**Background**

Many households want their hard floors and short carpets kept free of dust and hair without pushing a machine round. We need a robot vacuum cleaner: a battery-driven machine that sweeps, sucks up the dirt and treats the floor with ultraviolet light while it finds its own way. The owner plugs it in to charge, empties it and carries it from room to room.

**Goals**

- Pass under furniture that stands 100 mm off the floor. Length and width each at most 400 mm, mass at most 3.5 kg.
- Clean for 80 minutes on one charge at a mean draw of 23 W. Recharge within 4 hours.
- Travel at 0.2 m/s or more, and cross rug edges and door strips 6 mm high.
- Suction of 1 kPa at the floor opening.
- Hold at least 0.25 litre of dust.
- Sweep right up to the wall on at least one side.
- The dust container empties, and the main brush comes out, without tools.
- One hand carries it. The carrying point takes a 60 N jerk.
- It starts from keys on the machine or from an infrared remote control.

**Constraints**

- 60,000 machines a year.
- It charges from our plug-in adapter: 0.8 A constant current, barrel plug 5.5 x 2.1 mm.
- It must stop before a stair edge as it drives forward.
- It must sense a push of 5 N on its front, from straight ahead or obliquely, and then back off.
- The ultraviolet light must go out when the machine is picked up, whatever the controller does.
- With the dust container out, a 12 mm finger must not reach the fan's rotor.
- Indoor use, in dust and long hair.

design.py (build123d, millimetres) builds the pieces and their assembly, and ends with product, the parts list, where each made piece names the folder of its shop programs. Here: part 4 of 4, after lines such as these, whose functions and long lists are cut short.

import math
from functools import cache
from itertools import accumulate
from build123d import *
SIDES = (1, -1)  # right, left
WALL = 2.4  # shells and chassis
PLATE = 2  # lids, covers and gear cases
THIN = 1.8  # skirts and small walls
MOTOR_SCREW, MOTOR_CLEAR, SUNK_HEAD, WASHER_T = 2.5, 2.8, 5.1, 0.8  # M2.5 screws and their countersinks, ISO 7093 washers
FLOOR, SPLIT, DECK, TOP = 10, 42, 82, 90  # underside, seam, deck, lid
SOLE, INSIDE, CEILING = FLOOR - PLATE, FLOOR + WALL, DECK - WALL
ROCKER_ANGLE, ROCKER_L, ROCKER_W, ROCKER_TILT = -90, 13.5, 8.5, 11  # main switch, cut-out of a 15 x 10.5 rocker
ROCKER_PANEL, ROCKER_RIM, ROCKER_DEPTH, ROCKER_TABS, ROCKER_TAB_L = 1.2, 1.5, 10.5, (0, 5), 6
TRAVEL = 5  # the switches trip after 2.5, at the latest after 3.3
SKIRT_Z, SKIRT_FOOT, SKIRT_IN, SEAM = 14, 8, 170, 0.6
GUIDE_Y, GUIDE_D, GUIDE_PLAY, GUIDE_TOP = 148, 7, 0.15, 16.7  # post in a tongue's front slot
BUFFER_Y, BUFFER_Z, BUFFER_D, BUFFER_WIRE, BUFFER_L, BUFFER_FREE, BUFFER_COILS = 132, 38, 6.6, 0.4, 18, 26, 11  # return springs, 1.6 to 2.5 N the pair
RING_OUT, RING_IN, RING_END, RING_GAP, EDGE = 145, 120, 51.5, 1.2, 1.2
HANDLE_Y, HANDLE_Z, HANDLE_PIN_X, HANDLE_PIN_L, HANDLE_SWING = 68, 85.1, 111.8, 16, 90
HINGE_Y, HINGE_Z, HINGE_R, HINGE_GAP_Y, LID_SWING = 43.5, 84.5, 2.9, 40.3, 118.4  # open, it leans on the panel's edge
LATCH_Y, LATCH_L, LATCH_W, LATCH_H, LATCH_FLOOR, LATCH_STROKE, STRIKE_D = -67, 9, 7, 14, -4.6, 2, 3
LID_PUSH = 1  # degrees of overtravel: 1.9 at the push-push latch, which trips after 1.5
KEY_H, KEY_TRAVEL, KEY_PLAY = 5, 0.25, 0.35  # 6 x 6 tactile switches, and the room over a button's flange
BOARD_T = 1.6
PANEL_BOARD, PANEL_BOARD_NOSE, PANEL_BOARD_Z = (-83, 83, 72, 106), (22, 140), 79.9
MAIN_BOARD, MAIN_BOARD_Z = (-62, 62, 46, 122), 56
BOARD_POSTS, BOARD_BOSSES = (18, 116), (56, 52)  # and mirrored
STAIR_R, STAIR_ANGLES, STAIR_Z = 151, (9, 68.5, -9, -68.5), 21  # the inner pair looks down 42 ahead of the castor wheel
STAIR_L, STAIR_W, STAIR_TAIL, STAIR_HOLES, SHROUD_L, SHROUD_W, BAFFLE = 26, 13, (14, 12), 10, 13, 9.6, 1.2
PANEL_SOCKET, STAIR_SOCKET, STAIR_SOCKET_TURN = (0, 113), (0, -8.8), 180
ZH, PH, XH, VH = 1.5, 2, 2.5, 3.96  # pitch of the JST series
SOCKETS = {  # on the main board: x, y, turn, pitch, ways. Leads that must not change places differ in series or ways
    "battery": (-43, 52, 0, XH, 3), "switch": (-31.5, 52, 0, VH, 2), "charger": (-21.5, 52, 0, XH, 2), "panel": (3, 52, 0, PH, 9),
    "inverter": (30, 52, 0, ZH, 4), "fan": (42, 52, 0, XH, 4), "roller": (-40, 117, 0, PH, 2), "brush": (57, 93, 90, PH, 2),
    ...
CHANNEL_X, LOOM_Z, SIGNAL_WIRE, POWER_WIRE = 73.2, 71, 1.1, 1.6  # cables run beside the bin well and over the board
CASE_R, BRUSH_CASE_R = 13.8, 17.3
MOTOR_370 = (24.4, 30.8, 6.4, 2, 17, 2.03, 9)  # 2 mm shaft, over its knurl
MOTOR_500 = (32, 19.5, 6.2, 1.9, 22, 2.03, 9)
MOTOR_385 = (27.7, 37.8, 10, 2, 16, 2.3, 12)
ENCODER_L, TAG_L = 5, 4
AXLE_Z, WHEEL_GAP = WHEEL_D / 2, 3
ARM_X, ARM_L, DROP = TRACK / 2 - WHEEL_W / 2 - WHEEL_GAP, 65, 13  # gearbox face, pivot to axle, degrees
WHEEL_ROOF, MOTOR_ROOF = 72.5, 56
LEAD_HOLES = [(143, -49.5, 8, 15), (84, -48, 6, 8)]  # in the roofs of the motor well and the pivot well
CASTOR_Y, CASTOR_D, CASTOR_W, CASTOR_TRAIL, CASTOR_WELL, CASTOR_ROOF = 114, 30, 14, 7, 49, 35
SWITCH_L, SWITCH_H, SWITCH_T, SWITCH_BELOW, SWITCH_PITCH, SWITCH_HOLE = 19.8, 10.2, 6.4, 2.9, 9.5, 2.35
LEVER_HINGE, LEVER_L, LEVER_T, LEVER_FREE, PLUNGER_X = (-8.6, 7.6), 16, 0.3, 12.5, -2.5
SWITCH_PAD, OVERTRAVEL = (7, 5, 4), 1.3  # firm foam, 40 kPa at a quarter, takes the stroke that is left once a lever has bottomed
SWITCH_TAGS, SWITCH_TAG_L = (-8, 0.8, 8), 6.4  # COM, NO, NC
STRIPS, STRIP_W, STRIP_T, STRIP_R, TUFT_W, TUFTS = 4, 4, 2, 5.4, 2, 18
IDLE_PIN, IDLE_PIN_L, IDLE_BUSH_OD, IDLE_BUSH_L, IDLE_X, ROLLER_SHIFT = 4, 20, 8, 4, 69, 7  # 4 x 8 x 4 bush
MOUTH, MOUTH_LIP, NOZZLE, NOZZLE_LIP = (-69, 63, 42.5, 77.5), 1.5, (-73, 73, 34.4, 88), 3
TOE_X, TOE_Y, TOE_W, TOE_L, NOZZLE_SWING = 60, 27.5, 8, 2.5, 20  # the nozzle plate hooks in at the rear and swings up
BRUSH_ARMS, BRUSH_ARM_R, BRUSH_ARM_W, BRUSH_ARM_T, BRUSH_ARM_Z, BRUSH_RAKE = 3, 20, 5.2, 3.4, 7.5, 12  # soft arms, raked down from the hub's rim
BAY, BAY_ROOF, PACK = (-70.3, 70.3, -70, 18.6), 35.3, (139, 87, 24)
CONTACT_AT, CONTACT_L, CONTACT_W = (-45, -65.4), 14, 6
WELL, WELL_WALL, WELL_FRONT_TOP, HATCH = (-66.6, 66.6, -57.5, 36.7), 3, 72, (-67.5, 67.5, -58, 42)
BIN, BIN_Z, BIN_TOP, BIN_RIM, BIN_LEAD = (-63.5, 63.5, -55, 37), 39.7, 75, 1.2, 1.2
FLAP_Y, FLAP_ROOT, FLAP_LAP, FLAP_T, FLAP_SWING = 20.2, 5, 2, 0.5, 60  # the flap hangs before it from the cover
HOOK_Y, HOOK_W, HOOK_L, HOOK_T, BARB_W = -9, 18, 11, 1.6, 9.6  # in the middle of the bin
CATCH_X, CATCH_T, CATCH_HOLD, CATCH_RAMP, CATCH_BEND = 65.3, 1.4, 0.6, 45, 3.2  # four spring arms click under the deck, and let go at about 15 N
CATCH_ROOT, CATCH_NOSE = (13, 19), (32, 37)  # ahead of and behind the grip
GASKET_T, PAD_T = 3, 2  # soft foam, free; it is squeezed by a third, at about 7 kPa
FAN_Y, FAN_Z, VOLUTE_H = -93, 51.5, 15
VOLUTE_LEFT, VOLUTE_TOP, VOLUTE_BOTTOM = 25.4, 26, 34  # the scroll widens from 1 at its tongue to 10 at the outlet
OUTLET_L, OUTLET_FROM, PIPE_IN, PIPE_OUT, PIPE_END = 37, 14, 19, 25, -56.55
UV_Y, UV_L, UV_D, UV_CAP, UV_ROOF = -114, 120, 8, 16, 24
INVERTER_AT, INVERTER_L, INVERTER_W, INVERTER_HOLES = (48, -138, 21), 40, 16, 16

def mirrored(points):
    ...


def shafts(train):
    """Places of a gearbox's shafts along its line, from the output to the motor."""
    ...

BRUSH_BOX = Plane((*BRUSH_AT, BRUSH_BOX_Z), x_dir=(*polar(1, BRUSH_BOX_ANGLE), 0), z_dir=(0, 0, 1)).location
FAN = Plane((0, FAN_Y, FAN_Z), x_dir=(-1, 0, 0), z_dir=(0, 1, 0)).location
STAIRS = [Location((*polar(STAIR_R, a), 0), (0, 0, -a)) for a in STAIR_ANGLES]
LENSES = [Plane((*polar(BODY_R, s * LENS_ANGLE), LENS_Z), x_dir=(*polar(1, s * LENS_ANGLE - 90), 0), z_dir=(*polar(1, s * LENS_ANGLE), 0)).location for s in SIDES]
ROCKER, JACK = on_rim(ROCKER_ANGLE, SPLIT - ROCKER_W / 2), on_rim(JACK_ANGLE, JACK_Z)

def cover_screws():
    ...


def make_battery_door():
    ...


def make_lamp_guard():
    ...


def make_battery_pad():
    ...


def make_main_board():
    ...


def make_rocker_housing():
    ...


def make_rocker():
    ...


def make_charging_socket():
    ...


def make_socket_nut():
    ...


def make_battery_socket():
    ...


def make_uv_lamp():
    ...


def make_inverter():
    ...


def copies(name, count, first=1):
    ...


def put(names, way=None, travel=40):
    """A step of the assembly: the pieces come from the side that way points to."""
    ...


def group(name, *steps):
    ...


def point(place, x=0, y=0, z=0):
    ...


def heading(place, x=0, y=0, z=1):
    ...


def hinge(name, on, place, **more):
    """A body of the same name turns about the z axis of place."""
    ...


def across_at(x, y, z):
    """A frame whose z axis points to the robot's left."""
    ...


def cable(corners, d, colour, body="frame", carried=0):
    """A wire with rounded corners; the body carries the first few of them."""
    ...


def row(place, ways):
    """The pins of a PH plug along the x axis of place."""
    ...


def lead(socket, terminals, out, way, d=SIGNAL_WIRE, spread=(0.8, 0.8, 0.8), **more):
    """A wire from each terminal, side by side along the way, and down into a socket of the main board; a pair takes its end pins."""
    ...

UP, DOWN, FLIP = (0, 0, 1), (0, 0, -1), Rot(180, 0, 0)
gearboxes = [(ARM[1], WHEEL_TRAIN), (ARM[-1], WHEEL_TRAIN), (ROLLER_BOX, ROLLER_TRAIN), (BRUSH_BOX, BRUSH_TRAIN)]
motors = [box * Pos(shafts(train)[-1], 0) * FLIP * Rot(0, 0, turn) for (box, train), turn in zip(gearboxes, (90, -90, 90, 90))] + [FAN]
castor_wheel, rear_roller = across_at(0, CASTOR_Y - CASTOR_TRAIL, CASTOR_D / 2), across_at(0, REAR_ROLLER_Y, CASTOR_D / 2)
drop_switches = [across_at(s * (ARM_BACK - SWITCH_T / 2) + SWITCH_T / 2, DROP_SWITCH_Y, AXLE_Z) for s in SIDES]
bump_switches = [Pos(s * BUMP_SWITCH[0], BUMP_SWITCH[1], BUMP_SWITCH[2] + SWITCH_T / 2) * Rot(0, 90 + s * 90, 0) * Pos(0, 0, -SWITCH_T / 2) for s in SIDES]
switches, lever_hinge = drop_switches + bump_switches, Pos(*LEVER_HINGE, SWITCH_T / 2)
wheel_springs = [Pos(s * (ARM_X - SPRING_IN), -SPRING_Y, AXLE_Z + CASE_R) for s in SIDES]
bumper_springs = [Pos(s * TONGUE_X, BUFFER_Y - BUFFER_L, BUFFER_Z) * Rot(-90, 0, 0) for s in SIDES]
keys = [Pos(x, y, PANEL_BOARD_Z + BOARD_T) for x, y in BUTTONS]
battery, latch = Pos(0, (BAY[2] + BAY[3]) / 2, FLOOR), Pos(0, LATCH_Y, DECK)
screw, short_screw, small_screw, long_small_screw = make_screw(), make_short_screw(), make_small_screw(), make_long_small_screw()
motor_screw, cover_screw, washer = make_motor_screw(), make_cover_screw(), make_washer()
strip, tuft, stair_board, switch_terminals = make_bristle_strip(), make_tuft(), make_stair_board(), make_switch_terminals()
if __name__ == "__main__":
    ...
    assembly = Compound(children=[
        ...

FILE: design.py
        battery * Pos(0, 0, BAY_ROOF - FLOOR - PAD_T) * make_battery_pad(),  # Battery pad-1
        Pos(*CONTACT_AT, BAY_ROOF + WALL) * make_battery_socket(),  # Battery socket-1
        Location() * make_battery_door(),  # Battery door-1
        Pos(0, UV_Y) * make_uv_lamp(),  # UV lamp-1
        Location() * make_lamp_guard(),  # Lamp guard-1
        Pos(*INVERTER_AT) * make_inverter(),  # Lamp inverter-1
        *[Pos(*INVERTER_AT) * Pos(s * INVERTER_HOLES, 0, BOARD_T) * screw for s in SIDES],  # Inverter screw
        *[Pos(x, y, SOLE) * FLIP * cover_screw for x, y in cover_screws()],  # Cover screw
        Pos(0, 0, MAIN_BOARD_Z) * make_main_board(),  # Main board-1
        *[Pos(x, y, MAIN_BOARD_Z + BOARD_T) * screw for x, y in mirrored([BOARD_POSTS, BOARD_BOSSES])],  # Main board screw
        *[place * Pos(0, 0, STAIR_Z) * stair_board for place in STAIRS],  # Stair sensor board
        *[place * Pos(STAIR_HOLES, 0, STAIR_Z + BOARD_T) * small_screw for place in STAIRS],  # Stair sensor screw
        ROCKER * make_rocker_housing(),  # Main switch-1
        ROCKER * make_rocker(),  # Main switch rocker-1
        JACK * make_charging_socket(),  # Charging socket-1
        JACK * Pos(0, 0, -WALL - 0.1) * FLIP * make_socket_nut(),  # Socket nut-1
    ])

    SILVER, DARK, GEAR_WHITE = "#c4c6ca paint", "#303236 plastic", "#eeeae0 plastic"
    made = {
        ("ABS", SILVER): ["Top shell", "Bumper", "Bumper skirt", "Handle", "Lid", "Panel"],
        ("ABS", DARK): ["Chassis", "Right wheel cover", "Left wheel cover", "Battery door", "Lamp guard", "Nozzle plate", "Wheel gear case", "Wheel gear cover", "Fan plate", "Fan housing", "Roller core"],
        ("ABS", "#d5d8dc plastic"): ["Button", "Wheel hub", "Filter frame", "Bin cover"],
        ("PC", "#c8141e plastic"): ["Red window", "Side lens"],  # deeply tinted, yet light and infrared pass
        ("PC", "#6d6a70 plastic"): ["Lid window"],  # smoked, the bin shows dimly through it
        ("PC", "#6d6a70 clear plastic"): ["Bin"],
        ("acetal (POM)", GEAR_WHITE): ["Cluster gear", "Brush cluster gear", "Wheel gear", "Roller gear", "Brush gear", "Castor fork", "Support wheel", "Roller drive cap", "Roller idle cap"],
        ("PA6", DARK): ["Roller gear case", "Roller gear cover", "Brush gear case", "Brush gear cover"],
        ("PA6-GF30", "black plastic"): ["Impeller", "Impeller shroud"],
        ("PP", "white plastic"): ["Scent holder"],
        ("PET", "#1f5fb0 plastic"): ["Overlay"],
        ("TPE", "black rubber"): ["Tyre"],
        ("TPU", "black rubber"): ["Side brush hub"],
        ("rubber", "black rubber"): ["Scraper", "Inlet flap", "Motor cushion"],
        ("foam", "dark grey foam"): ["Inlet gasket", "Outlet gasket", "Battery pad", "Switch pad"],
        ("felt", "white felt"): ["Filter medium"],
        ("brass C360", "brass"): ["Motor pinion", "Roller pinion"],
        ("stainless steel 303", "stainless steel"): ["Axle"],
        ("spring steel", "steel"): ["Wheel spring", "Bumper spring"],
        ("FR4", "green"): ["Main board", "Panel board", "Stair sensor board"],
    }
    standard = {
        "TAPPING 2.9x9.5": ["Shell screw", "Castor screw", "Roller drive screw", "Fan screw", "Inverter screw", "Main board screw"],
        "TAPPING 2.9x6.5": ["Guide screw"],
        "TAPPING 2.2x6.5": ["Panel board screw", "Panel screw", "Bumper screw", "Case screw", "Side brush screw", "Fan housing screw", "Stair sensor screw"],
        "TAPPING 2.2x9.5": ["Brush drive screw"],
        "TAPPING 2.2x13": ["Switch screw"],
        "ISO2338 2x14": ["Brush gear pin"], "ISO2338 2x16": ["Gear pin"],
        "ISO2338 3x20": ["Support wheel pin"], "ISO2338 3x30": ["Pivot pin"],
        "JACK 5.5x2.1": ["Charging socket"], "ISO4035 M8x1": ["Socket nut"], "LED 5": ["Side lamp"],
    }

    def bought(name, material, finish, grams, **more):
        return {"bought": name, "material": material, "finish": finish, "grams": grams, **more}

    def motor(piece, name, sizes, grams):
        holes = [{"male": False, "d": MOTOR_SCREW, "pitch": 0.45, "from": [s * sizes[4] / 2, 0, 0], "to": [s * sizes[4] / 2, 0, -4]} for s in SIDES]
        return {piece: bought(name, "steel", "zinc steel", grams, threads=holes), f"{piece} shaft": bought(name, "steel", "steel", 0.4)}

    MICROSWITCH, KEY = "subminiature microswitch with lever, 20 x 10, 5 A, 0.16 N, solder", "tactile switch 6 x 6 x 5, surface mount, 1.6 N"
    MAIN_SWITCH, LATCH = "rectangular rocker switch 15 x 10.5, cut-out 13.5 x 8.5, 1-pole, 3 A", "miniature snap-in push-push door latch 9 x 7 with strike, trips at 1.5 of 2 stroke"
    pieces = {
        **{name: {"folder": name.lower().replace(" ", "_"), "material": material, "finish": finish} for (material, finish), names in made.items() for name in names},
        **{name: {"bought": size} for size, names in standard.items() for name in names},
        **motor("Wheel motor", "370 brushed DC motor 12 V 6500 rpm 3 W with Hall encoder and suppression capacitors, knurled shaft", MOTOR_370, 55),
        **motor("Roller motor", "370 brushed DC motor 12 V 9000 rpm 4 W with suppression capacitors, knurled shaft", MOTOR_370, 51),
        **motor("Brush motor", "500 flat brushed DC motor 12 V 4250 rpm 1 W with suppression capacitors, knurled shaft", MOTOR_500, 37),
        **motor("Fan motor", "385 brushed DC motor 14.4 V 18000 rpm 15 W with suppression capacitors, knurled shaft", MOTOR_385, 75),
        "Cover screw": bought("countersunk tapping screw ISO 7050 ST2.9 x 9.5", "steel", "zinc steel", 0.4, threads=[{"male": True, "d": 2.9, "pitch": -1.1, "from": [0, 0, -1.3], "to": [0, 0, -9.5]}]),
        **dict.fromkeys(("Motor screw", "Wheel screw"), bought("pan head screw ISO 7045 M2.5 x 5 with nylon locking patch", "steel", "zinc steel", 0.4,
                                                               threads=[{"male": True, "d": MOTOR_SCREW, "pitch": 0.45, "from": [0, 0, 0], "to": [0, 0, -5]}])),
        "Roller motor screw": bought("countersunk screw ISO 7046 M2.5 x 5 with nylon locking patch", "steel", "zinc steel", 0.25,
                                     threads=[{"male": True, "d": MOTOR_SCREW, "pitch": 0.45, "from": [0, 0, -1.3], "to": [0, 0, -5]}]),
        "Roller pin": bought("clevis pin with head ISO 2341 A 4 x 20", "steel", "zinc steel", 2.2),
        "Lid pin": bought("knurled hinge pin 2 x 8", "steel", "zinc steel", 0.2),
        "Handle pin": bought("knurled hinge pin 2 x 16", "steel", "zinc steel", 0.4),
        "Castor pin": bought("knurled hinge pin 3 x 20", "steel", "zinc steel", 1.1),
        "Washer": bought("large or penny washer ISO7093 M3.5, 11 x 0.8, zinc steel", "steel", "zinc steel", 0.5),
        "Axle bush": bought("sintered bronze bush 5 x 9 x 5", "sintered bronze SINT-A50, oil-soaked", "bronze", 1.45),
        "Roller bush": bought("sintered bronze bush 4 x 8 x 4", "sintered bronze SINT-A50, oil-soaked", "bronze", 1),
        "Microswitch": bought(MICROSWITCH, "PBT", "black plastic", 1.3),
        "Microswitch lever": bought(MICROSWITCH, "stainless steel 301", "stainless steel", 0.15),
        "Microswitch terminals": bought(MICROSWITCH, "brass", "silver-plated", 0.28),
        "Tactile switch": bought(KEY, "PA6", "black plastic", 0.25),
        "Tactile switch plunger": bought(KEY, "POM", "grey plastic", 0.03),
        "Main switch": bought(MAIN_SWITCH, "PA6", "black plastic", 1.6),
        "Main switch rocker": bought(MAIN_SWITCH, "PA6", "black plastic", 0.4),
        "Latch": bought(LATCH, "POM", "black plastic", 0.8),
        "Latch jaws": bought(LATCH, "POM", "black plastic", 0.1, flexible=True),  # a spring and a heart cam inside the latch open and shut them
        "Latch strike": bought("strike pin for push-push door latch", "ABS", "black plastic", 0.1),
        "Display": bought("two-digit seven-segment LED display 0.56 inch, common anode, DA56-11SRWA", "epoxy", "#d5d8dc plastic", 4),
        "Infrared receiver": bought("surface-mount infrared receiver for remote controls, 38 kHz, 5 V, 7.5 x 5.3 x 4", "epoxy", "black plastic", 0.3),
        "Battery": bought("NiMH battery pack 14.4 V 2.5 Ah, 12 sub-C cells, with thermistor, resettable fuse and keyed contact end", "NiMH cells in shrink sleeve", "#2f8f4e plastic", 700),
        "Battery socket": bought("snap-in battery connector, three spring contacts at 4.5 pitch, 5 A", "PA6", "black plastic", 1.5),
        "UV lamp": bought("cold-cathode UV lamp 120 mm 2 W with silicone end caps", "glass", "#cfc8ee plastic", 12),
        "Lamp inverter": bought("potted inverter module 14.4 V 2 W for cold-cathode lamps", "FR4", "black plastic", 9),
        "Scent tablet": bought("fragrance tablet 10 x 8", "EVA", "#7fc4e0 plastic", 0.6),
        "Bristle strip": bought("nylon strip brush with T backing, cut to 126", "nylon bristles", "#3a3a3a plastic", 3),
        "Bristle tuft": bought("nylon bristle tuft 54 long", "nylon bristles", "#d8d8d8 plastic", 0.2),
    }

    pieces["Wheel gear cover"]["set"] = True  # its two pins are heat-staked over the drop switch

    def gear_train(name, on, n, gears, output):
        """Bodies, joints and couples of gearbox n, from its output to its rotor."""
        box, train = gearboxes[n]
        names = [name, *[f"{name} gear {k}" for k in range(len(gears), 0, -1)], f"{name} rotor"]
        members = [output, *[[g] for g in reversed(gears)], ROTORS[n]]
        joints = [hinge(joint, on, Location(point(box, x)) * (Location() if box is BRUSH_BOX else across_at(0, 0, 0))) for joint, x in zip(names, shafts(train))]
        couples = [{"follows": names[k + 1], "drive": names[k], "ratio": -wheel / small, "between": [members[k + 1][0], members[k][0]]} for k, (wheel, small) in enumerate(train)]
        return dict(zip(names, members)), joints, couples

    def gearbox_steps(n, case, motor, screws, gears, pins):
        """Motor, pinion, pins and cluster gears go into the open case; pins and teeth are greased."""
        out, inward = heading(gearboxes[n][0]), heading(gearboxes[n][0], z=-1)
        pinion, shaft = ROTORS[n]
        return [put(case), put([motor, shaft], out), put(screws, inward), put(pinion, inward), put(pins, inward), *[put(g, inward) for g in gears]]

    ROTORS = [["Motor pinion-1", "Wheel motor shaft-1"], ["Motor pinion-2", "Wheel motor shaft-2"], ["Roller pinion-1", "Roller motor shaft-1"], ["Motor pinion-3", "Brush motor shaft-1"]]
    bodies, joints, couples, joins, stops, followers, springs, wheel_units = {"frame": ["Chassis-1"]}, [], [], [], [], [], [], []
    for n, (s, side) in enumerate(zip(SIDES, ("right", "left"))):
        own = lambda name, count=1: copies(name, count, n * count + 1)
        [case], [cover], [can], [gear], [shaft], [wheel], [switch], [lever] = map(own, ("Wheel gear case", "Wheel gear cover", "Wheel motor", "Wheel gear", "Axle", "Wheel hub", "Microswitch", "Microswitch lever"))
        arm, out, inward, bushes = f"{side} arm", (s, 0, 0), (-s, 0, 0), own("Axle bush", 2)
        members, hinges, meshes = gear_train(f"{side} wheel", arm, n, own("Cluster gear", 3), [gear, shaft, wheel, *own("Tyre"), *own("Wheel screw")])
        bodies |= {arm: [case, cover, can, switch, *own("Microswitch terminals"), *bushes, *own("Gear pin", 3), *own("Motor screw", 2), *own("Case screw", 4)], **members, f"{side} drop lever": [lever]}
        joints += [hinge(arm, "frame", across_at(s * ARM_X, -ARM_L, AXLE_Z), range=[0, DROP], lifted=True), *hinges]
        joints += [hinge(f"{side} drop lever", arm, drop_switches[n] * lever_hinge, range=[-LEVER_FREE, 0])]
        couples += meshes
        joins += [[bushes[0], case, "press"], [bushes[1], cover, "press"], [gear, shaft, "press"], [wheel, shaft, "press"], [*own("Tyre"), wheel, "overmould"], [cover, switch, "stake"]]
        joins += [[pin, case, "press"] for pin in own("Gear pin", 3)]
        joins += [[f"Switch pad-{n + 1}", f"{side.title()} wheel cover-1", "glue"], [f"Switch pad-{n + 3}", "Bumper skirt-1", "glue"]]
        stops += [{"joint": arm, "at": 0, "between": [case, "Chassis-1"]}, {"joint": arm, "at": DROP, "between": [case, f"{side.title()} wheel cover-1"]}]
        followers += [{"joint": f"{side} drop lever", "between": [lever, f"Switch pad-{n + 1}"], "toward": 1}]
        followers += [{"joint": f"{side} bump lever", "between": [f"Microswitch lever-{n + 3}", f"Switch pad-{n + 3}"], "toward": 1}]
        springs += [{"copy": own("Wheel spring")[0], "from": [arm, point(wheel_springs[n])], "to": ["frame", point(wheel_springs[n], z=WHEEL_ROOF - AXLE_Z - CASE_R)]}]
        springs += [{"copy": own("Bumper spring")[0], "from": ["frame", point(bumper_springs[n])], "to": ["bumper", point(bumper_springs[n], z=BUFFER_L)]}]
        bodies[f"{side} bump lever"] = [f"Microswitch lever-{n + 3}"]
        joints += [hinge(f"{side} bump lever", "frame", bump_switches[n] * lever_hinge, range=[-LEVER_FREE, 0])]
        first, *fitting = gearbox_steps(n, case, can, own("Motor screw", 2), own("Cluster gear", 3), own("Gear pin", 3))
        wheel_units += [
            group(f"{side} axle", put(shaft), put(gear, inward)),
            group(f"{side} gear cover", put(cover), put(bushes[1], out)),
            group(f"{side} tyred wheel", put(wheel), {"put": own("Tyre"), "in_place": "poured"}),  # injected over the hub in a second mould
            group(f"{side} wheel unit", first, put(bushes[0], inward), *fitting, put(f"@{side} axle", inward, 50), put(f"@{side} gear cover", inward), put(own("Case screw", 4), inward),
                  put(f"@{side} tyred wheel", out), put(own("Wheel screw"), out), put([switch, lever, *own("Microswitch terminals")], inward), put(own("Pivot pin"), inward)),
        ]

    roller_parts = ["Roller gear-1", "Roller core-1", "Roller drive cap-1", "Roller idle cap-1", "Roller pin-1", *copies("Bristle strip", STRIPS)]
    brush_parts = ["Brush gear-1", "Side brush hub-1", "Side brush screw-1", *copies("Bristle tuft", BRUSH_ARMS)]
    for members, hinges, meshes in (gear_train("roller", "frame", 2, copies("Cluster gear", 2, 7), roller_parts), gear_train("side brush", "frame", 3, ["Brush cluster gear-1"], brush_parts)):
        bodies, joints, couples = bodies | members, joints + hinges, couples + meshes

    bodies |= {
        "fan": ["Impeller-1", "Impeller shroud-1", "Fan motor shaft-1"],
        "castor": ["Castor fork-1", "Castor screw-1", "Washer-5", "Castor pin-1"],
        "castor wheel": ["Support wheel-1"],
        "rear roller": ["Support wheel-2"],
        "bumper": ["Bumper skirt-1", "Bumper-1", *copies("Bumper screw", 4), *copies("Switch pad", 2, 3)],
        "lid": ["Lid-1", "Lid window-1", "Latch strike-1", *copies("Lid pin", 2)],
        "latch": ["Latch jaws-1"],
        "handle": ["Handle-1", *copies("Handle pin", 2)],
        "bin": ["Bin-1", "Bin cover-1", "Inlet flap-1", "Filter frame-1", "Filter medium-1"],
        "main switch": ["Main switch rocker-1"],
        **{f"button {k}": [f"Button-{k}", f"Tactile switch plunger-{k}"] for k in (1, 2, 3)},
    }
    joints += [
        hinge("fan", "frame", FAN * FLIP),
        hinge("castor", "frame", Pos(0, CASTOR_Y, CASTOR_ROOF)),
        hinge("castor wheel", "castor", castor_wheel),
        hinge("rear roller", "frame", rear_roller),
        hinge("lid", "frame", across_at(0, HINGE_Y, HINGE_Z), range=[-LID_PUSH, LID_SWING], holds_by=["Latch jaws-1", "Latch strike-1"]),  # open, it leans past upright by its weight
        hinge("handle", "frame", across_at(0, HANDLE_Y, HANDLE_Z), range=[0, HANDLE_SWING], holds_by="hand"),
        hinge("main switch", "frame", ROCKER * Pos(0, 0, ROCKER_RIM / 2) * Rot(-90, 0, 0), range=[0, 2 * ROCKER_TILT], holds_by=["Main switch rocker-1", "Main switch-1"]),  # by the toggle spring inside it
        {"name": "bumper", "type": "slide", "on": "frame", "moves": "bumper", "at": [0, GUIDE_Y, SKIRT_Z], "axis": [0, -1, 0], "range": [0, TRAVEL]},
        {"name": "latch", "type": "slide", "on": "frame", "moves": "latch", "at": point(latch), "axis": DOWN, "range": [0, LATCH_STROKE]},
        {"name": "bin", "type": "slide", "on": "frame", "moves": "bin", "at": [0, HOOK_Y, BIN_Z], "axis": UP, "range": [0, 60], "after": {"lid": LID_SWING}, "comes_out": True, "holds_by": "hand"},  # seated, its four catches hold it
        *[{"name": f"button {k + 1}", "type": "slide", "on": "frame", "moves": f"button {k + 1}", "at": point(key, z=KEY_H), "axis": DOWN, "range": [0, KEY_TRAVEL]} for k, key in enumerate(keys)],
    ]
    followers += [{"joint": "latch", "between": ["Latch jaws-1", "Latch strike-1"], "toward": -1}]
    limbs = [{"name": "flap", "of": "Inlet flap-1", "box": [[-BIN[1], BIN_Z - BIN_TOP, -1], [BIN[1], -FLAP_ROOT, 2]], "at": [0, FLAP_Y - FLAP_T, BIN_TOP - FLAP_ROOT], "axis": [-1, 0, 0], "range": [0, FLAP_SWING]}]
    for s, side in zip(SIDES, ("right", "left")):
        for t, end in zip(SIDES, ("front", "rear")):
            name, (x0, x1) = f"{side} {end} catch", sorted((s * (CATCH_X - 0.5), s * (HATCH[1] + 2)))
            y0, y1 = sorted(HOOK_Y + t * y for y in (CATCH_ROOT[1] + 0.1, CATCH_NOSE[1] + 1))
            limbs += [{"name": name, "of": "Bin cover-1", "box": [[x0, y0, BIN_TOP - 1], [x1, y1, DECK]],
                       "at": [s * (CATCH_X + CATCH_T / 2), HOOK_Y + t * CATCH_ROOT[1], BIN_TOP], "axis": [0, 0, s * t], "range": [0, CATCH_BEND]}]
            followers += [{"joint": name, "between": [name, "Top shell-1"], "toward": -1}]
    stops += [
        {"joint": "lid", "at": -LID_PUSH, "between": ["Lid-1", "Top shell-1"]}, {"joint": "lid", "at": LID_SWING, "between": ["Lid-1", "Panel-1"]},
        {"joint": "handle", "at": 0, "between": ["Handle-1", "Top shell-1"]}, {"joint": "handle", "at": HANDLE_SWING, "between": ["Handle-1", "Top shell-1"]},
        {"joint": "bumper", "at": 0, "between": ["Bumper skirt-1", "Chassis-1"]}, {"joint": "bumper", "at": TRAVEL, "between": ["Bumper skirt-1", "Chassis-1"]},
        {"joint": "bin", "at": 0, "between": ["Bin-1", "Chassis-1"]},
    ]
    joins += [
        *[[*rotor, "press"] for rotor in ROTORS],
        *[[pin, "Roller gear case-1", "press"] for pin in copies("Gear pin", 2, 7)],
        *[[pin, "Brush gear case-1", "press"] for pin in copies("Brush gear pin", 2)],
        *[[pin, f"{part}-1", "press"] for part in ("Lid", "Handle") for pin in copies(f"{part} pin", 2)],
        *[[part, "Roller core-1", "press"] for part in ("Roller drive cap-1", "Roller idle cap-1")],
        *[["Side brush hub-1", part, "overmould"] for part in copies("Bristle tuft", BRUSH_ARMS)],
        *[[part, "Chassis-1", "glue"] for part in ("Inlet gasket-1", "Battery pad-1")],  # foam and overlay are self-adhesive
        *[[part, "Panel board-1", "solder"] for part in (*copies("Tactile switch", 3), "Display-1", "Infrared receiver-1")],  # the display's pins aren't drawn
        *[[f"Side lens-{k}", "Top shell-1", "glue"] for k in (1, 2)],
        *[[f"Side lamp-{k}", f"Side lens-{k}", "glue"] for k in (1, 2)],
        ["Roller pin-1", "Roller idle cap-1", "press"], ["Castor pin-1", "Castor fork-1", "press"],
        ["Impeller-1", "Fan motor shaft-1", "press"], ["Impeller shroud-1", "Impeller-1", "weld"],  # ultrasonically
        ["Motor cushion-1", "Fan motor-1", "press"],  # stretched over the can, and squeezed in its cradle
        ["Lid window-1", "Lid-1", "glue"], ["Latch strike-1", "Lid-1", "glue"], ["Overlay-1", "Panel-1", "glue"], ["Red window-1", "Panel-1", "glue"],
        ["Latch-1", "Top shell-1", "snap"], ["Battery socket-1", "Chassis-1", "snap"], ["Nozzle plate-1", "Chassis-1", "snap"],
        ["Scent holder-1", "Top shell-1", "rests"], ["Scent tablet-1", "Scent holder-1", "rests"],
        ["Outlet gasket-1", "Fan housing-1", "glue"], ["Scraper-1", "Nozzle plate-1", "glue"], ["Filter medium-1", "Filter frame-1", "glue"],
        ["Inlet flap-1", "Bin cover-1", "glue"], ["Bin cover-1", "Bin-1", "snap"],
    ]

    RIGHT, LEFT, AHEAD, BACK = (1, 0, 0), (-1, 0, 0), (0, 1, 0), (0, -1, 0)
    order = [
        *wheel_units,
        group("roller drive", *gearbox_steps(2, "Roller gear case-1", "Roller motor-1", copies("Roller motor screw", 2), copies("Cluster gear", 2, 7), copies("Gear pin", 2, 7)),
              put("Roller gear-1", LEFT), put("Roller gear cover-1", LEFT), put(copies("Case screw", 3, 9), LEFT)),
        group("brush drive", *gearbox_steps(3, "Brush gear case-1", "Brush motor-1", copies("Motor screw", 2, 5), ["Brush cluster gear-1"], copies("Brush gear pin", 2)),
              put("Brush gear-1", DOWN), put("Brush gear cover-1", DOWN), put(copies("Case screw", 2, 12), DOWN)),
        group("impeller", put("Impeller-1"), put("Impeller shroud-1", AHEAD)),
        group("fan unit", put("Fan plate-1"), put(["Fan motor-1", "Fan motor shaft-1"], BACK), put(copies("Motor screw", 2, 7), AHEAD), put("@impeller", AHEAD), put("Fan housing-1", AHEAD),
              put(copies("Fan housing screw", 4), BACK), put("Motor cushion-1", BACK), put("Outlet gasket-1", AHEAD)),
        group("castor", put("Castor fork-1"), put("Support wheel-1", DOWN), put("Castor pin-1", LEFT)),
        group("rear roller", put("Support wheel-2"), put("Support wheel pin-1", RIGHT)),
        group("roller", put("Roller core-1"), put(copies("Bristle strip", STRIPS), RIGHT, 130), put("Roller drive cap-1", LEFT), put("Roller idle cap-1", RIGHT), put("Roller bush-1", RIGHT), put("Roller pin-1", RIGHT)),
        group("nozzle", put("Nozzle plate-1"), put("Scraper-1", DOWN)),
        group("side brush", put(copies("Bristle tuft", BRUSH_ARMS)), {"put": ["Side brush hub-1"], "in_place": "poured"}),  # injected round the tufts
        group("skirt", put("Bumper skirt-1"), put(copies("Switch pad", 2, 3), BACK, 10)),
        *[group(f"{side.lower()} wheel cover", put(f"{side} wheel cover-1"), put(f"Switch pad-{k}", UP)) for k, side in ((1, "Right"), (2, "Left"))],
        group("filter", put("Filter frame-1"), put("Filter medium-1", AHEAD)),
        group("bin cover", put("Bin cover-1"), put("Inlet flap-1", BACK, 10)),
        group("bin", put("Bin-1"), put("@filter", UP), put("@bin cover", UP)),
        group("lid", put("Lid-1"), put("Lid window-1", DOWN), put("Latch strike-1", DOWN)),
        group("panel board", put("Panel board-1"), *[put([f"Tactile switch-{k}", f"Tactile switch plunger-{k}"], UP) for k in (1, 2, 3)], put("Display-1", UP), put("Infrared receiver-1", UP)),
        group("panel", put("Panel-1"), put("Overlay-1", UP), put("Red window-1", DOWN), put(copies("Button", 3), DOWN), put("@panel board", DOWN), put(copies("Panel board screw", 4), DOWN)),
        group("top", put("Top shell-1"), *[put(f"{name}-{k + 1}", heading(place, z=-1), 20) for name in ("Side lens", "Side lamp") for k, place in enumerate(LENSES)],
              put(["Latch-1", "Latch jaws-1"], UP), put("Scent holder-1", UP), put("Scent tablet-1", UP), put("@lid", UP), put("Lid pin-1", RIGHT, 15), put("Lid pin-2", LEFT, 15),
              put("Handle-1", UP), put("Handle pin-1", RIGHT, 20), put("Handle pin-2", LEFT, 20), put("@panel", UP), put(copies("Panel screw", 4), DOWN)),
        put("Chassis-1"),
        put(copies("Wheel spring", 2), DOWN, 70), put("@right wheel unit", DOWN, 80), put("@left wheel unit", DOWN, 80),
        put("@right wheel cover", DOWN), put("@left wheel cover", DOWN), put(copies("Cover screw", 8), DOWN),
        put("@rear roller", DOWN), put("UV lamp-1", DOWN), put("Lamp guard-1", DOWN), put(copies("Cover screw", 4, 13), DOWN),
        put("@castor", DOWN), put("Washer-5", UP), put("Castor screw-1", UP),
        put(copies("Stair sensor board", 4), UP), put(copies("Stair sensor screw", 4), UP),
        *[put([f"Microswitch{part}-{k}" for part in ("", " lever", " terminals")], UP) for k in (3, 4)], put(copies("Switch screw", 2), UP),
        put("@skirt", UP, 60), put(copies("Washer", 4), UP), put(copies("Guide screw", 4), UP), put(copies("Bumper spring", 2), UP),
        put("@brush drive", UP, 80), put(copies("Brush drive screw", 2), DOWN), put("@roller drive", UP, 80), put(copies("Roller drive screw", 2), UP),
        put("@fan unit", UP, 80), put(copies("Fan screw", 2), UP), put("Lamp inverter-1", UP), put(copies("Inverter screw", 2), UP), put("Battery socket-1", UP),
        put(["Main switch-1", "Main switch rocker-1"], heading(ROCKER, 0, 1, 0)), put("Charging socket-1", heading(JACK), 20), put("Socket nut-1", heading(JACK, z=-1), 12),
        put("Bumper-1", UP), put(copies("Bumper screw", 4), DOWN, 60),
        put("Main board-1", UP), put(copies("Main board screw", 4), UP),  # the leads are plugged in now
        put("Inlet gasket-1", UP, 50), put("@bin", UP, 60),  # in use the bin goes in and out through the open lid
        put("@top", UP, 60), put(copies("Shell screw", 6), DOWN, 70),
        {"put": ["@roller"], "path": [[ROLLER_SHIFT, 0, 0], [0, 0, -45]]},
        {"put": ["@nozzle"], "turn": {"at": [0, TOE_Y, FLOOR], "axis": LEFT, "angle": NOZZLE_SWING}, "path": [[0, 2, 0], [0, 0, -45]]},
        put("@side brush", DOWN), put("Side brush screw-1", DOWN),
        put("Battery pad-1", DOWN), put("Battery-1", DOWN), put("Battery door-1", DOWN), put(copies("Cover screw", 4, 9), DOWN),
    ]

    # Rails: 14.4 V, 1.9 A with all running (3 A fuse) from the NiMH battery through the main switch; 5 V, 0.2 A from a step-down converter on the main board.
    # The converter shuts off below 12 V, and 0.1 mA is left; the charger feeds it too, so the pack charges with the main switch off.
    # 0.8 A from the charger through the charging socket, a diode and a P-channel switch into the battery;
    # 470 ohms across that switch trickle 20 mA. The controller pulses the 12 V motors down to their voltage.
    # Wheel motors: one DRV8871 bridge each (limit 0.36 A, which is 0.3 N m at the wheel), Hall encoder to two controller inputs, on six wires.
    # Fan (1 A), roller (0.3 A), side brush (0.1 A) and lamp inverter (0.15 A): a low-side MOSFET with a flyback diode and two wires each.
    # Fan, roller and side brush each have a resettable fuse; roller and side brush also a shunt, by which the controller stops on a jam.
    # Stair sensors: an analogue input and four wires each. One MOSFET pulses their LEDs; only the difference between lit and dark counts as floor.
    # Bumper switches: a pulled-up input and two wires each.
    # The NC contacts of both drop switches lie in series in the lamp inverter's supply: a hanging wheel or a broken wire puts the UV lamp out
    # whatever the controller does; it reads that supply, and stops the motors.
    # Battery thermistor: an analogue input, white wire. Side lamps: one transistor, two wires each. Panel: a nine-way ribbon with 5 V, ground,
    # three keys, the remote's receiver and three wires to the driver of display and lights.
    # Ribbon and lamp leads hang in loops, so that the top shell lifts 100 mm before they are unplugged.
    # There are no brakes and no stop button; the main switch cuts all drives.
    # The controller reverses only over ground just driven forward, by the encoders' count, and 30 mm at most.
    # Each kind of lead has a JST plug of its own: main switch VH 2; charger XH 2, battery XH 3, fan XH 4; brush motors PH 2,
    # drop switches PH 3, stair sensors PH 4, wheels PH 6, panel PH 9; side lamps ZH 2, bumper switches ZH 3, inverter ZH 4. The plugs aren't drawn
    def tags(place, sizes):
        return [point(place, s * sizes[0] / 3, 0, -sizes[1] - TAG_L) for s in SIDES]

    def switch_tags(place, contact):
        return [point(place, x, -SWITCH_BELOW - SWITCH_TAG_L, SWITCH_T / 2) for x in (SWITCH_TAGS[0], contact)]

    def forward(s, y, z, end):
        """Along a channel beside the bin well, and up to the board's edge."""
        return [(s * CHANNEL_X, y, z), (s * CHANNEL_X, 22, z), (s * CHANNEL_X, end, LOOM_Z)]

    inverter_top, outside = INVERTER_AT[2] + 11, -142
    cables = [
        *lead("battery", [(CONTACT_AT[0] + k * 4.5, CONTACT_AT[1], BAY_ROOF + WALL + 5) for k in (-1, 0, 1)], (0, 0, 7), forward(-1, -66, 49, 52), POWER_WIRE),
        *lead("switch", [point(ROCKER, x, 0, -ROCKER_DEPTH - ROCKER_TAB_L) for x in ROCKER_TABS], (12, 0, 0), [(outside, 0, 52), (outside, 49, 52), (-100, 49, 52), (-72, 46, LOOM_Z)], POWER_WIRE),
        *lead("charger", [point(JACK, s * 1.8, 0, -13) for s in SIDES], (12, 2, 0), [(outside, -20, 57), (outside, 46, 57), (-104, 46, 57), (-76, 44, LOOM_Z)], POWER_WIRE),
        *lead("fan", tags(FAN, MOTOR_385), (0, -7, 0), [(30, -142, FAN_Z), *forward(1, -110, FAN_Z, 52)], POWER_WIRE),
        *lead("inverter", [(INVERTER_AT[0] + 7, INVERTER_AT[1] + s * 2 - 2, inverter_top) for s in SIDES], (0, 0, 13), forward(1, -128, 46, 47)),
        *lead("roller", tags(motors[2], MOTOR_370), (6, 0, 0), [(-33, 112, 48), (-41, 126, 50), (-41, 126, LOOM_Z)]),
        *lead("brush", tags(motors[3], MOTOR_500), (0, 0, 6), [(70, 93, LOOM_Z)]),
        *lead("panel", row(Pos(*PANEL_SOCKET, PANEL_BOARD_Z), 9), (0, 0, -8.4), [(0, 141, 71.5), (0, 141, 48), (0, 127, 48), (0, 127, 67.5), (0, 70, 67.5)], spread=(PH / SIGNAL_WIRE, 0, 0)),
        cable([(UV_L / 2 - 5, UV_Y, UV_ROOF), (UV_L / 2 - 5, UV_Y, 40), (INVERTER_AT[0], INVERTER_AT[1] + 4, 40), (INVERTER_AT[0], INVERTER_AT[1] + 4, inverter_top)], POWER_WIRE, "white"),
        cable([(5 - UV_L / 2, UV_Y, UV_ROOF), (5 - UV_L / 2, UV_Y, 33), (-35, -120, 30), (20, -120, 30), (28, -130, 40), (INVERTER_AT[0] - 7, INVERTER_AT[1] + 4, 40),
               (INVERTER_AT[0] - 7, INVERTER_AT[1] + 4, inverter_top)], POWER_WIRE, "white"),
    ]
    for n, (s, side) in enumerate(zip(SIDES, ("right", "left"))):
        (motor_x, motor_y, *_), (drop_x, drop_y, *_) = LEAD_HOLES
        inner, outer = (row(place * Pos(*STAIR_SOCKET, STAIR_Z + BOARD_T) * Rot(0, 0, STAIR_SOCKET_TURN), 4) for place in STAIRS[2 * n:2 * n + 2])
        plug = row(motors[n] * Pos(MOTOR_370[0] / 2 + 2, 0, -MOTOR_370[1] - 1) * Rot(0, 0, 90), 6)  # both motors have one pin-out
        cables += lead(f"{side} wheel", plug, (0, 0, 12), [(s * (motor_x - 8), motor_y, 71), (s * 120, motor_y, 63), *forward(s, motor_y, 66, 66)], body=f"{side} arm", carried=2)
        cables += lead(f"{side} drop", switch_tags(drop_switches[n], SWITCH_TAGS[2]), (0, 0, 7), [(s * drop_x, -35, 51), (s * drop_x, -38, 30), (s * drop_x, drop_y, 30), (s * drop_x, drop_y, 63), *forward(s, -40, 61, SOCKETS[f"{side} drop"][1])], body=f"{side} arm", carried=2)
        cables += lead(f"{side} bump", switch_tags(bump_switches[n], SWITCH_TAGS[1]), (0, 0, 9), [(s * 70, 121, 42), (s * 56, 127, 56), (s * 52, 127, LOOM_Z)])
        cables += lead(f"{side} lamp", [point(LENSES[n], t * 1.2, 0, -11.7) for t in SIDES], (-s * 4, -0.7, 0), [(s * 159, 30, 22), (s * 149, 38, 22), (s * 149, 40, 58), (s * 95, 52, 60), (s * 74, SOCKETS[f"{side} lamp"][1], LOOM_Z)])
        cables += lead(f"{side} outer stair", outer, (0, 0, 36), [(s * 92, 76, 60), (s * 70, 103, LOOM_Z)])
        cables += lead(f"{side} inner stair", inner, (0, 0, 38), [(s * 21, 127, LOOM_Z)])

    product = {
        "name": "Robot vacuum cleaner",
        "yearly": 60000,
        "pieces": pieces,
        "bodies": bodies,
        "joins": joins,
        "joints": joints,
        "stops": stops,
        "couples": couples,
        "followers": followers,
        "springs": springs,
        "bends": [["Latch jaws-1", "Latch strike-1"], *[[f"Switch pad-{k}", f"Microswitch{part}-{k}"] for k in range(1, 5) for part in ("", " lever")]],
        "limbs": limbs,
        "rolls": {"along": AHEAD, "wheels": [["right wheel", "Tyre-1"], ["left wheel", "Tyre-2"], ["castor wheel", "Support wheel-1"], ["rear roller", "Support wheel-2"]]},
        "drives": [
            *[{"joint": f"{side} wheel", "by": [f"Wheel motor-{k}", f"Wheel motor shaft-{k}"], "rated": 0.1, "peak": 0.3, "speed": 410} for k, side in ((1, "right"), (2, "left"))],
            {"joint": "roller", "by": ["Roller motor-1", "Roller motor shaft-1"], "rated": 0.03, "peak": 0.08, "speed": 4290},
            {"joint": "side brush", "by": ["Brush motor-1", "Brush motor shaft-1"], "rated": 0.03, "peak": 0.08, "speed": 1110},
            {"joint": "fan", "by": ["Fan motor-1", "Fan motor shaft-1"], "rated": 0.006, "peak": 0.02, "speed": 108000},
        ],
        "tools": [{"on": "Bin-1", "at": [0, HOOK_Y, BIN_Z + THIN], "payload_kg": 0.15}],
        "cables": cables,
        "order": order,
        "show": [
            {"move": {"button 1": KEY_TRAVEL}, "seconds": 0.2},
            {"move": {"button 1": 0}, "seconds": 0.2},
            {"move": {"roll": 400, "side brush": 1440, "roller": 2880, "fan": 7200, "flap": FLAP_SWING}, "seconds": 2, "steady": True},
            {"move": {"bumper": TRAVEL - OVERTRAVEL}, "seconds": 0.3},
            {"move": {"roll": 370, "bumper": 0, "side brush": 2160, "roller": 4320, "fan": 10800, "flap": 0}, "seconds": 1},
            {"move": {"lid": -LID_PUSH}, "seconds": 0.2},
            {"move": {"lid": LID_SWING}, "seconds": 0.7},
            {"move": {"bin": 60}, "seconds": 0.6},
            {"move": {"bin": 0}, "seconds": 0.5},
            {"move": {"lid": 0}, "seconds": 0.5},
            {"move": {"handle": HANDLE_SWING}, "seconds": 0.6},
        ],
        "spec": {"grams": 2900, "size": [355, 361, 90], "volts": 14.4, "watts": 23, "run_hours": 1.33,  # the mean over a run
                 "loads": [{"on": "Handle-1", "newtons": 60, "way": BACK, "at": [0, -(RING_IN + RING_OUT) / 2, HANDLE_Z]}],  # carried, with a jerk; the handle is then unfolded
                 "flows": [{"of": "air", "bar": 0.01, "in": [0, MOUTH[2] + 2, SOLE], "out": point(FAN, 2 - OUTLET_L, -(OUTLET_FROM + VOLUTE_BOTTOM) / 2, PLATE + VOLUTE_H / 2), "open": {"flap": FLAP_SWING}}]},  # suction, not pressure
    }
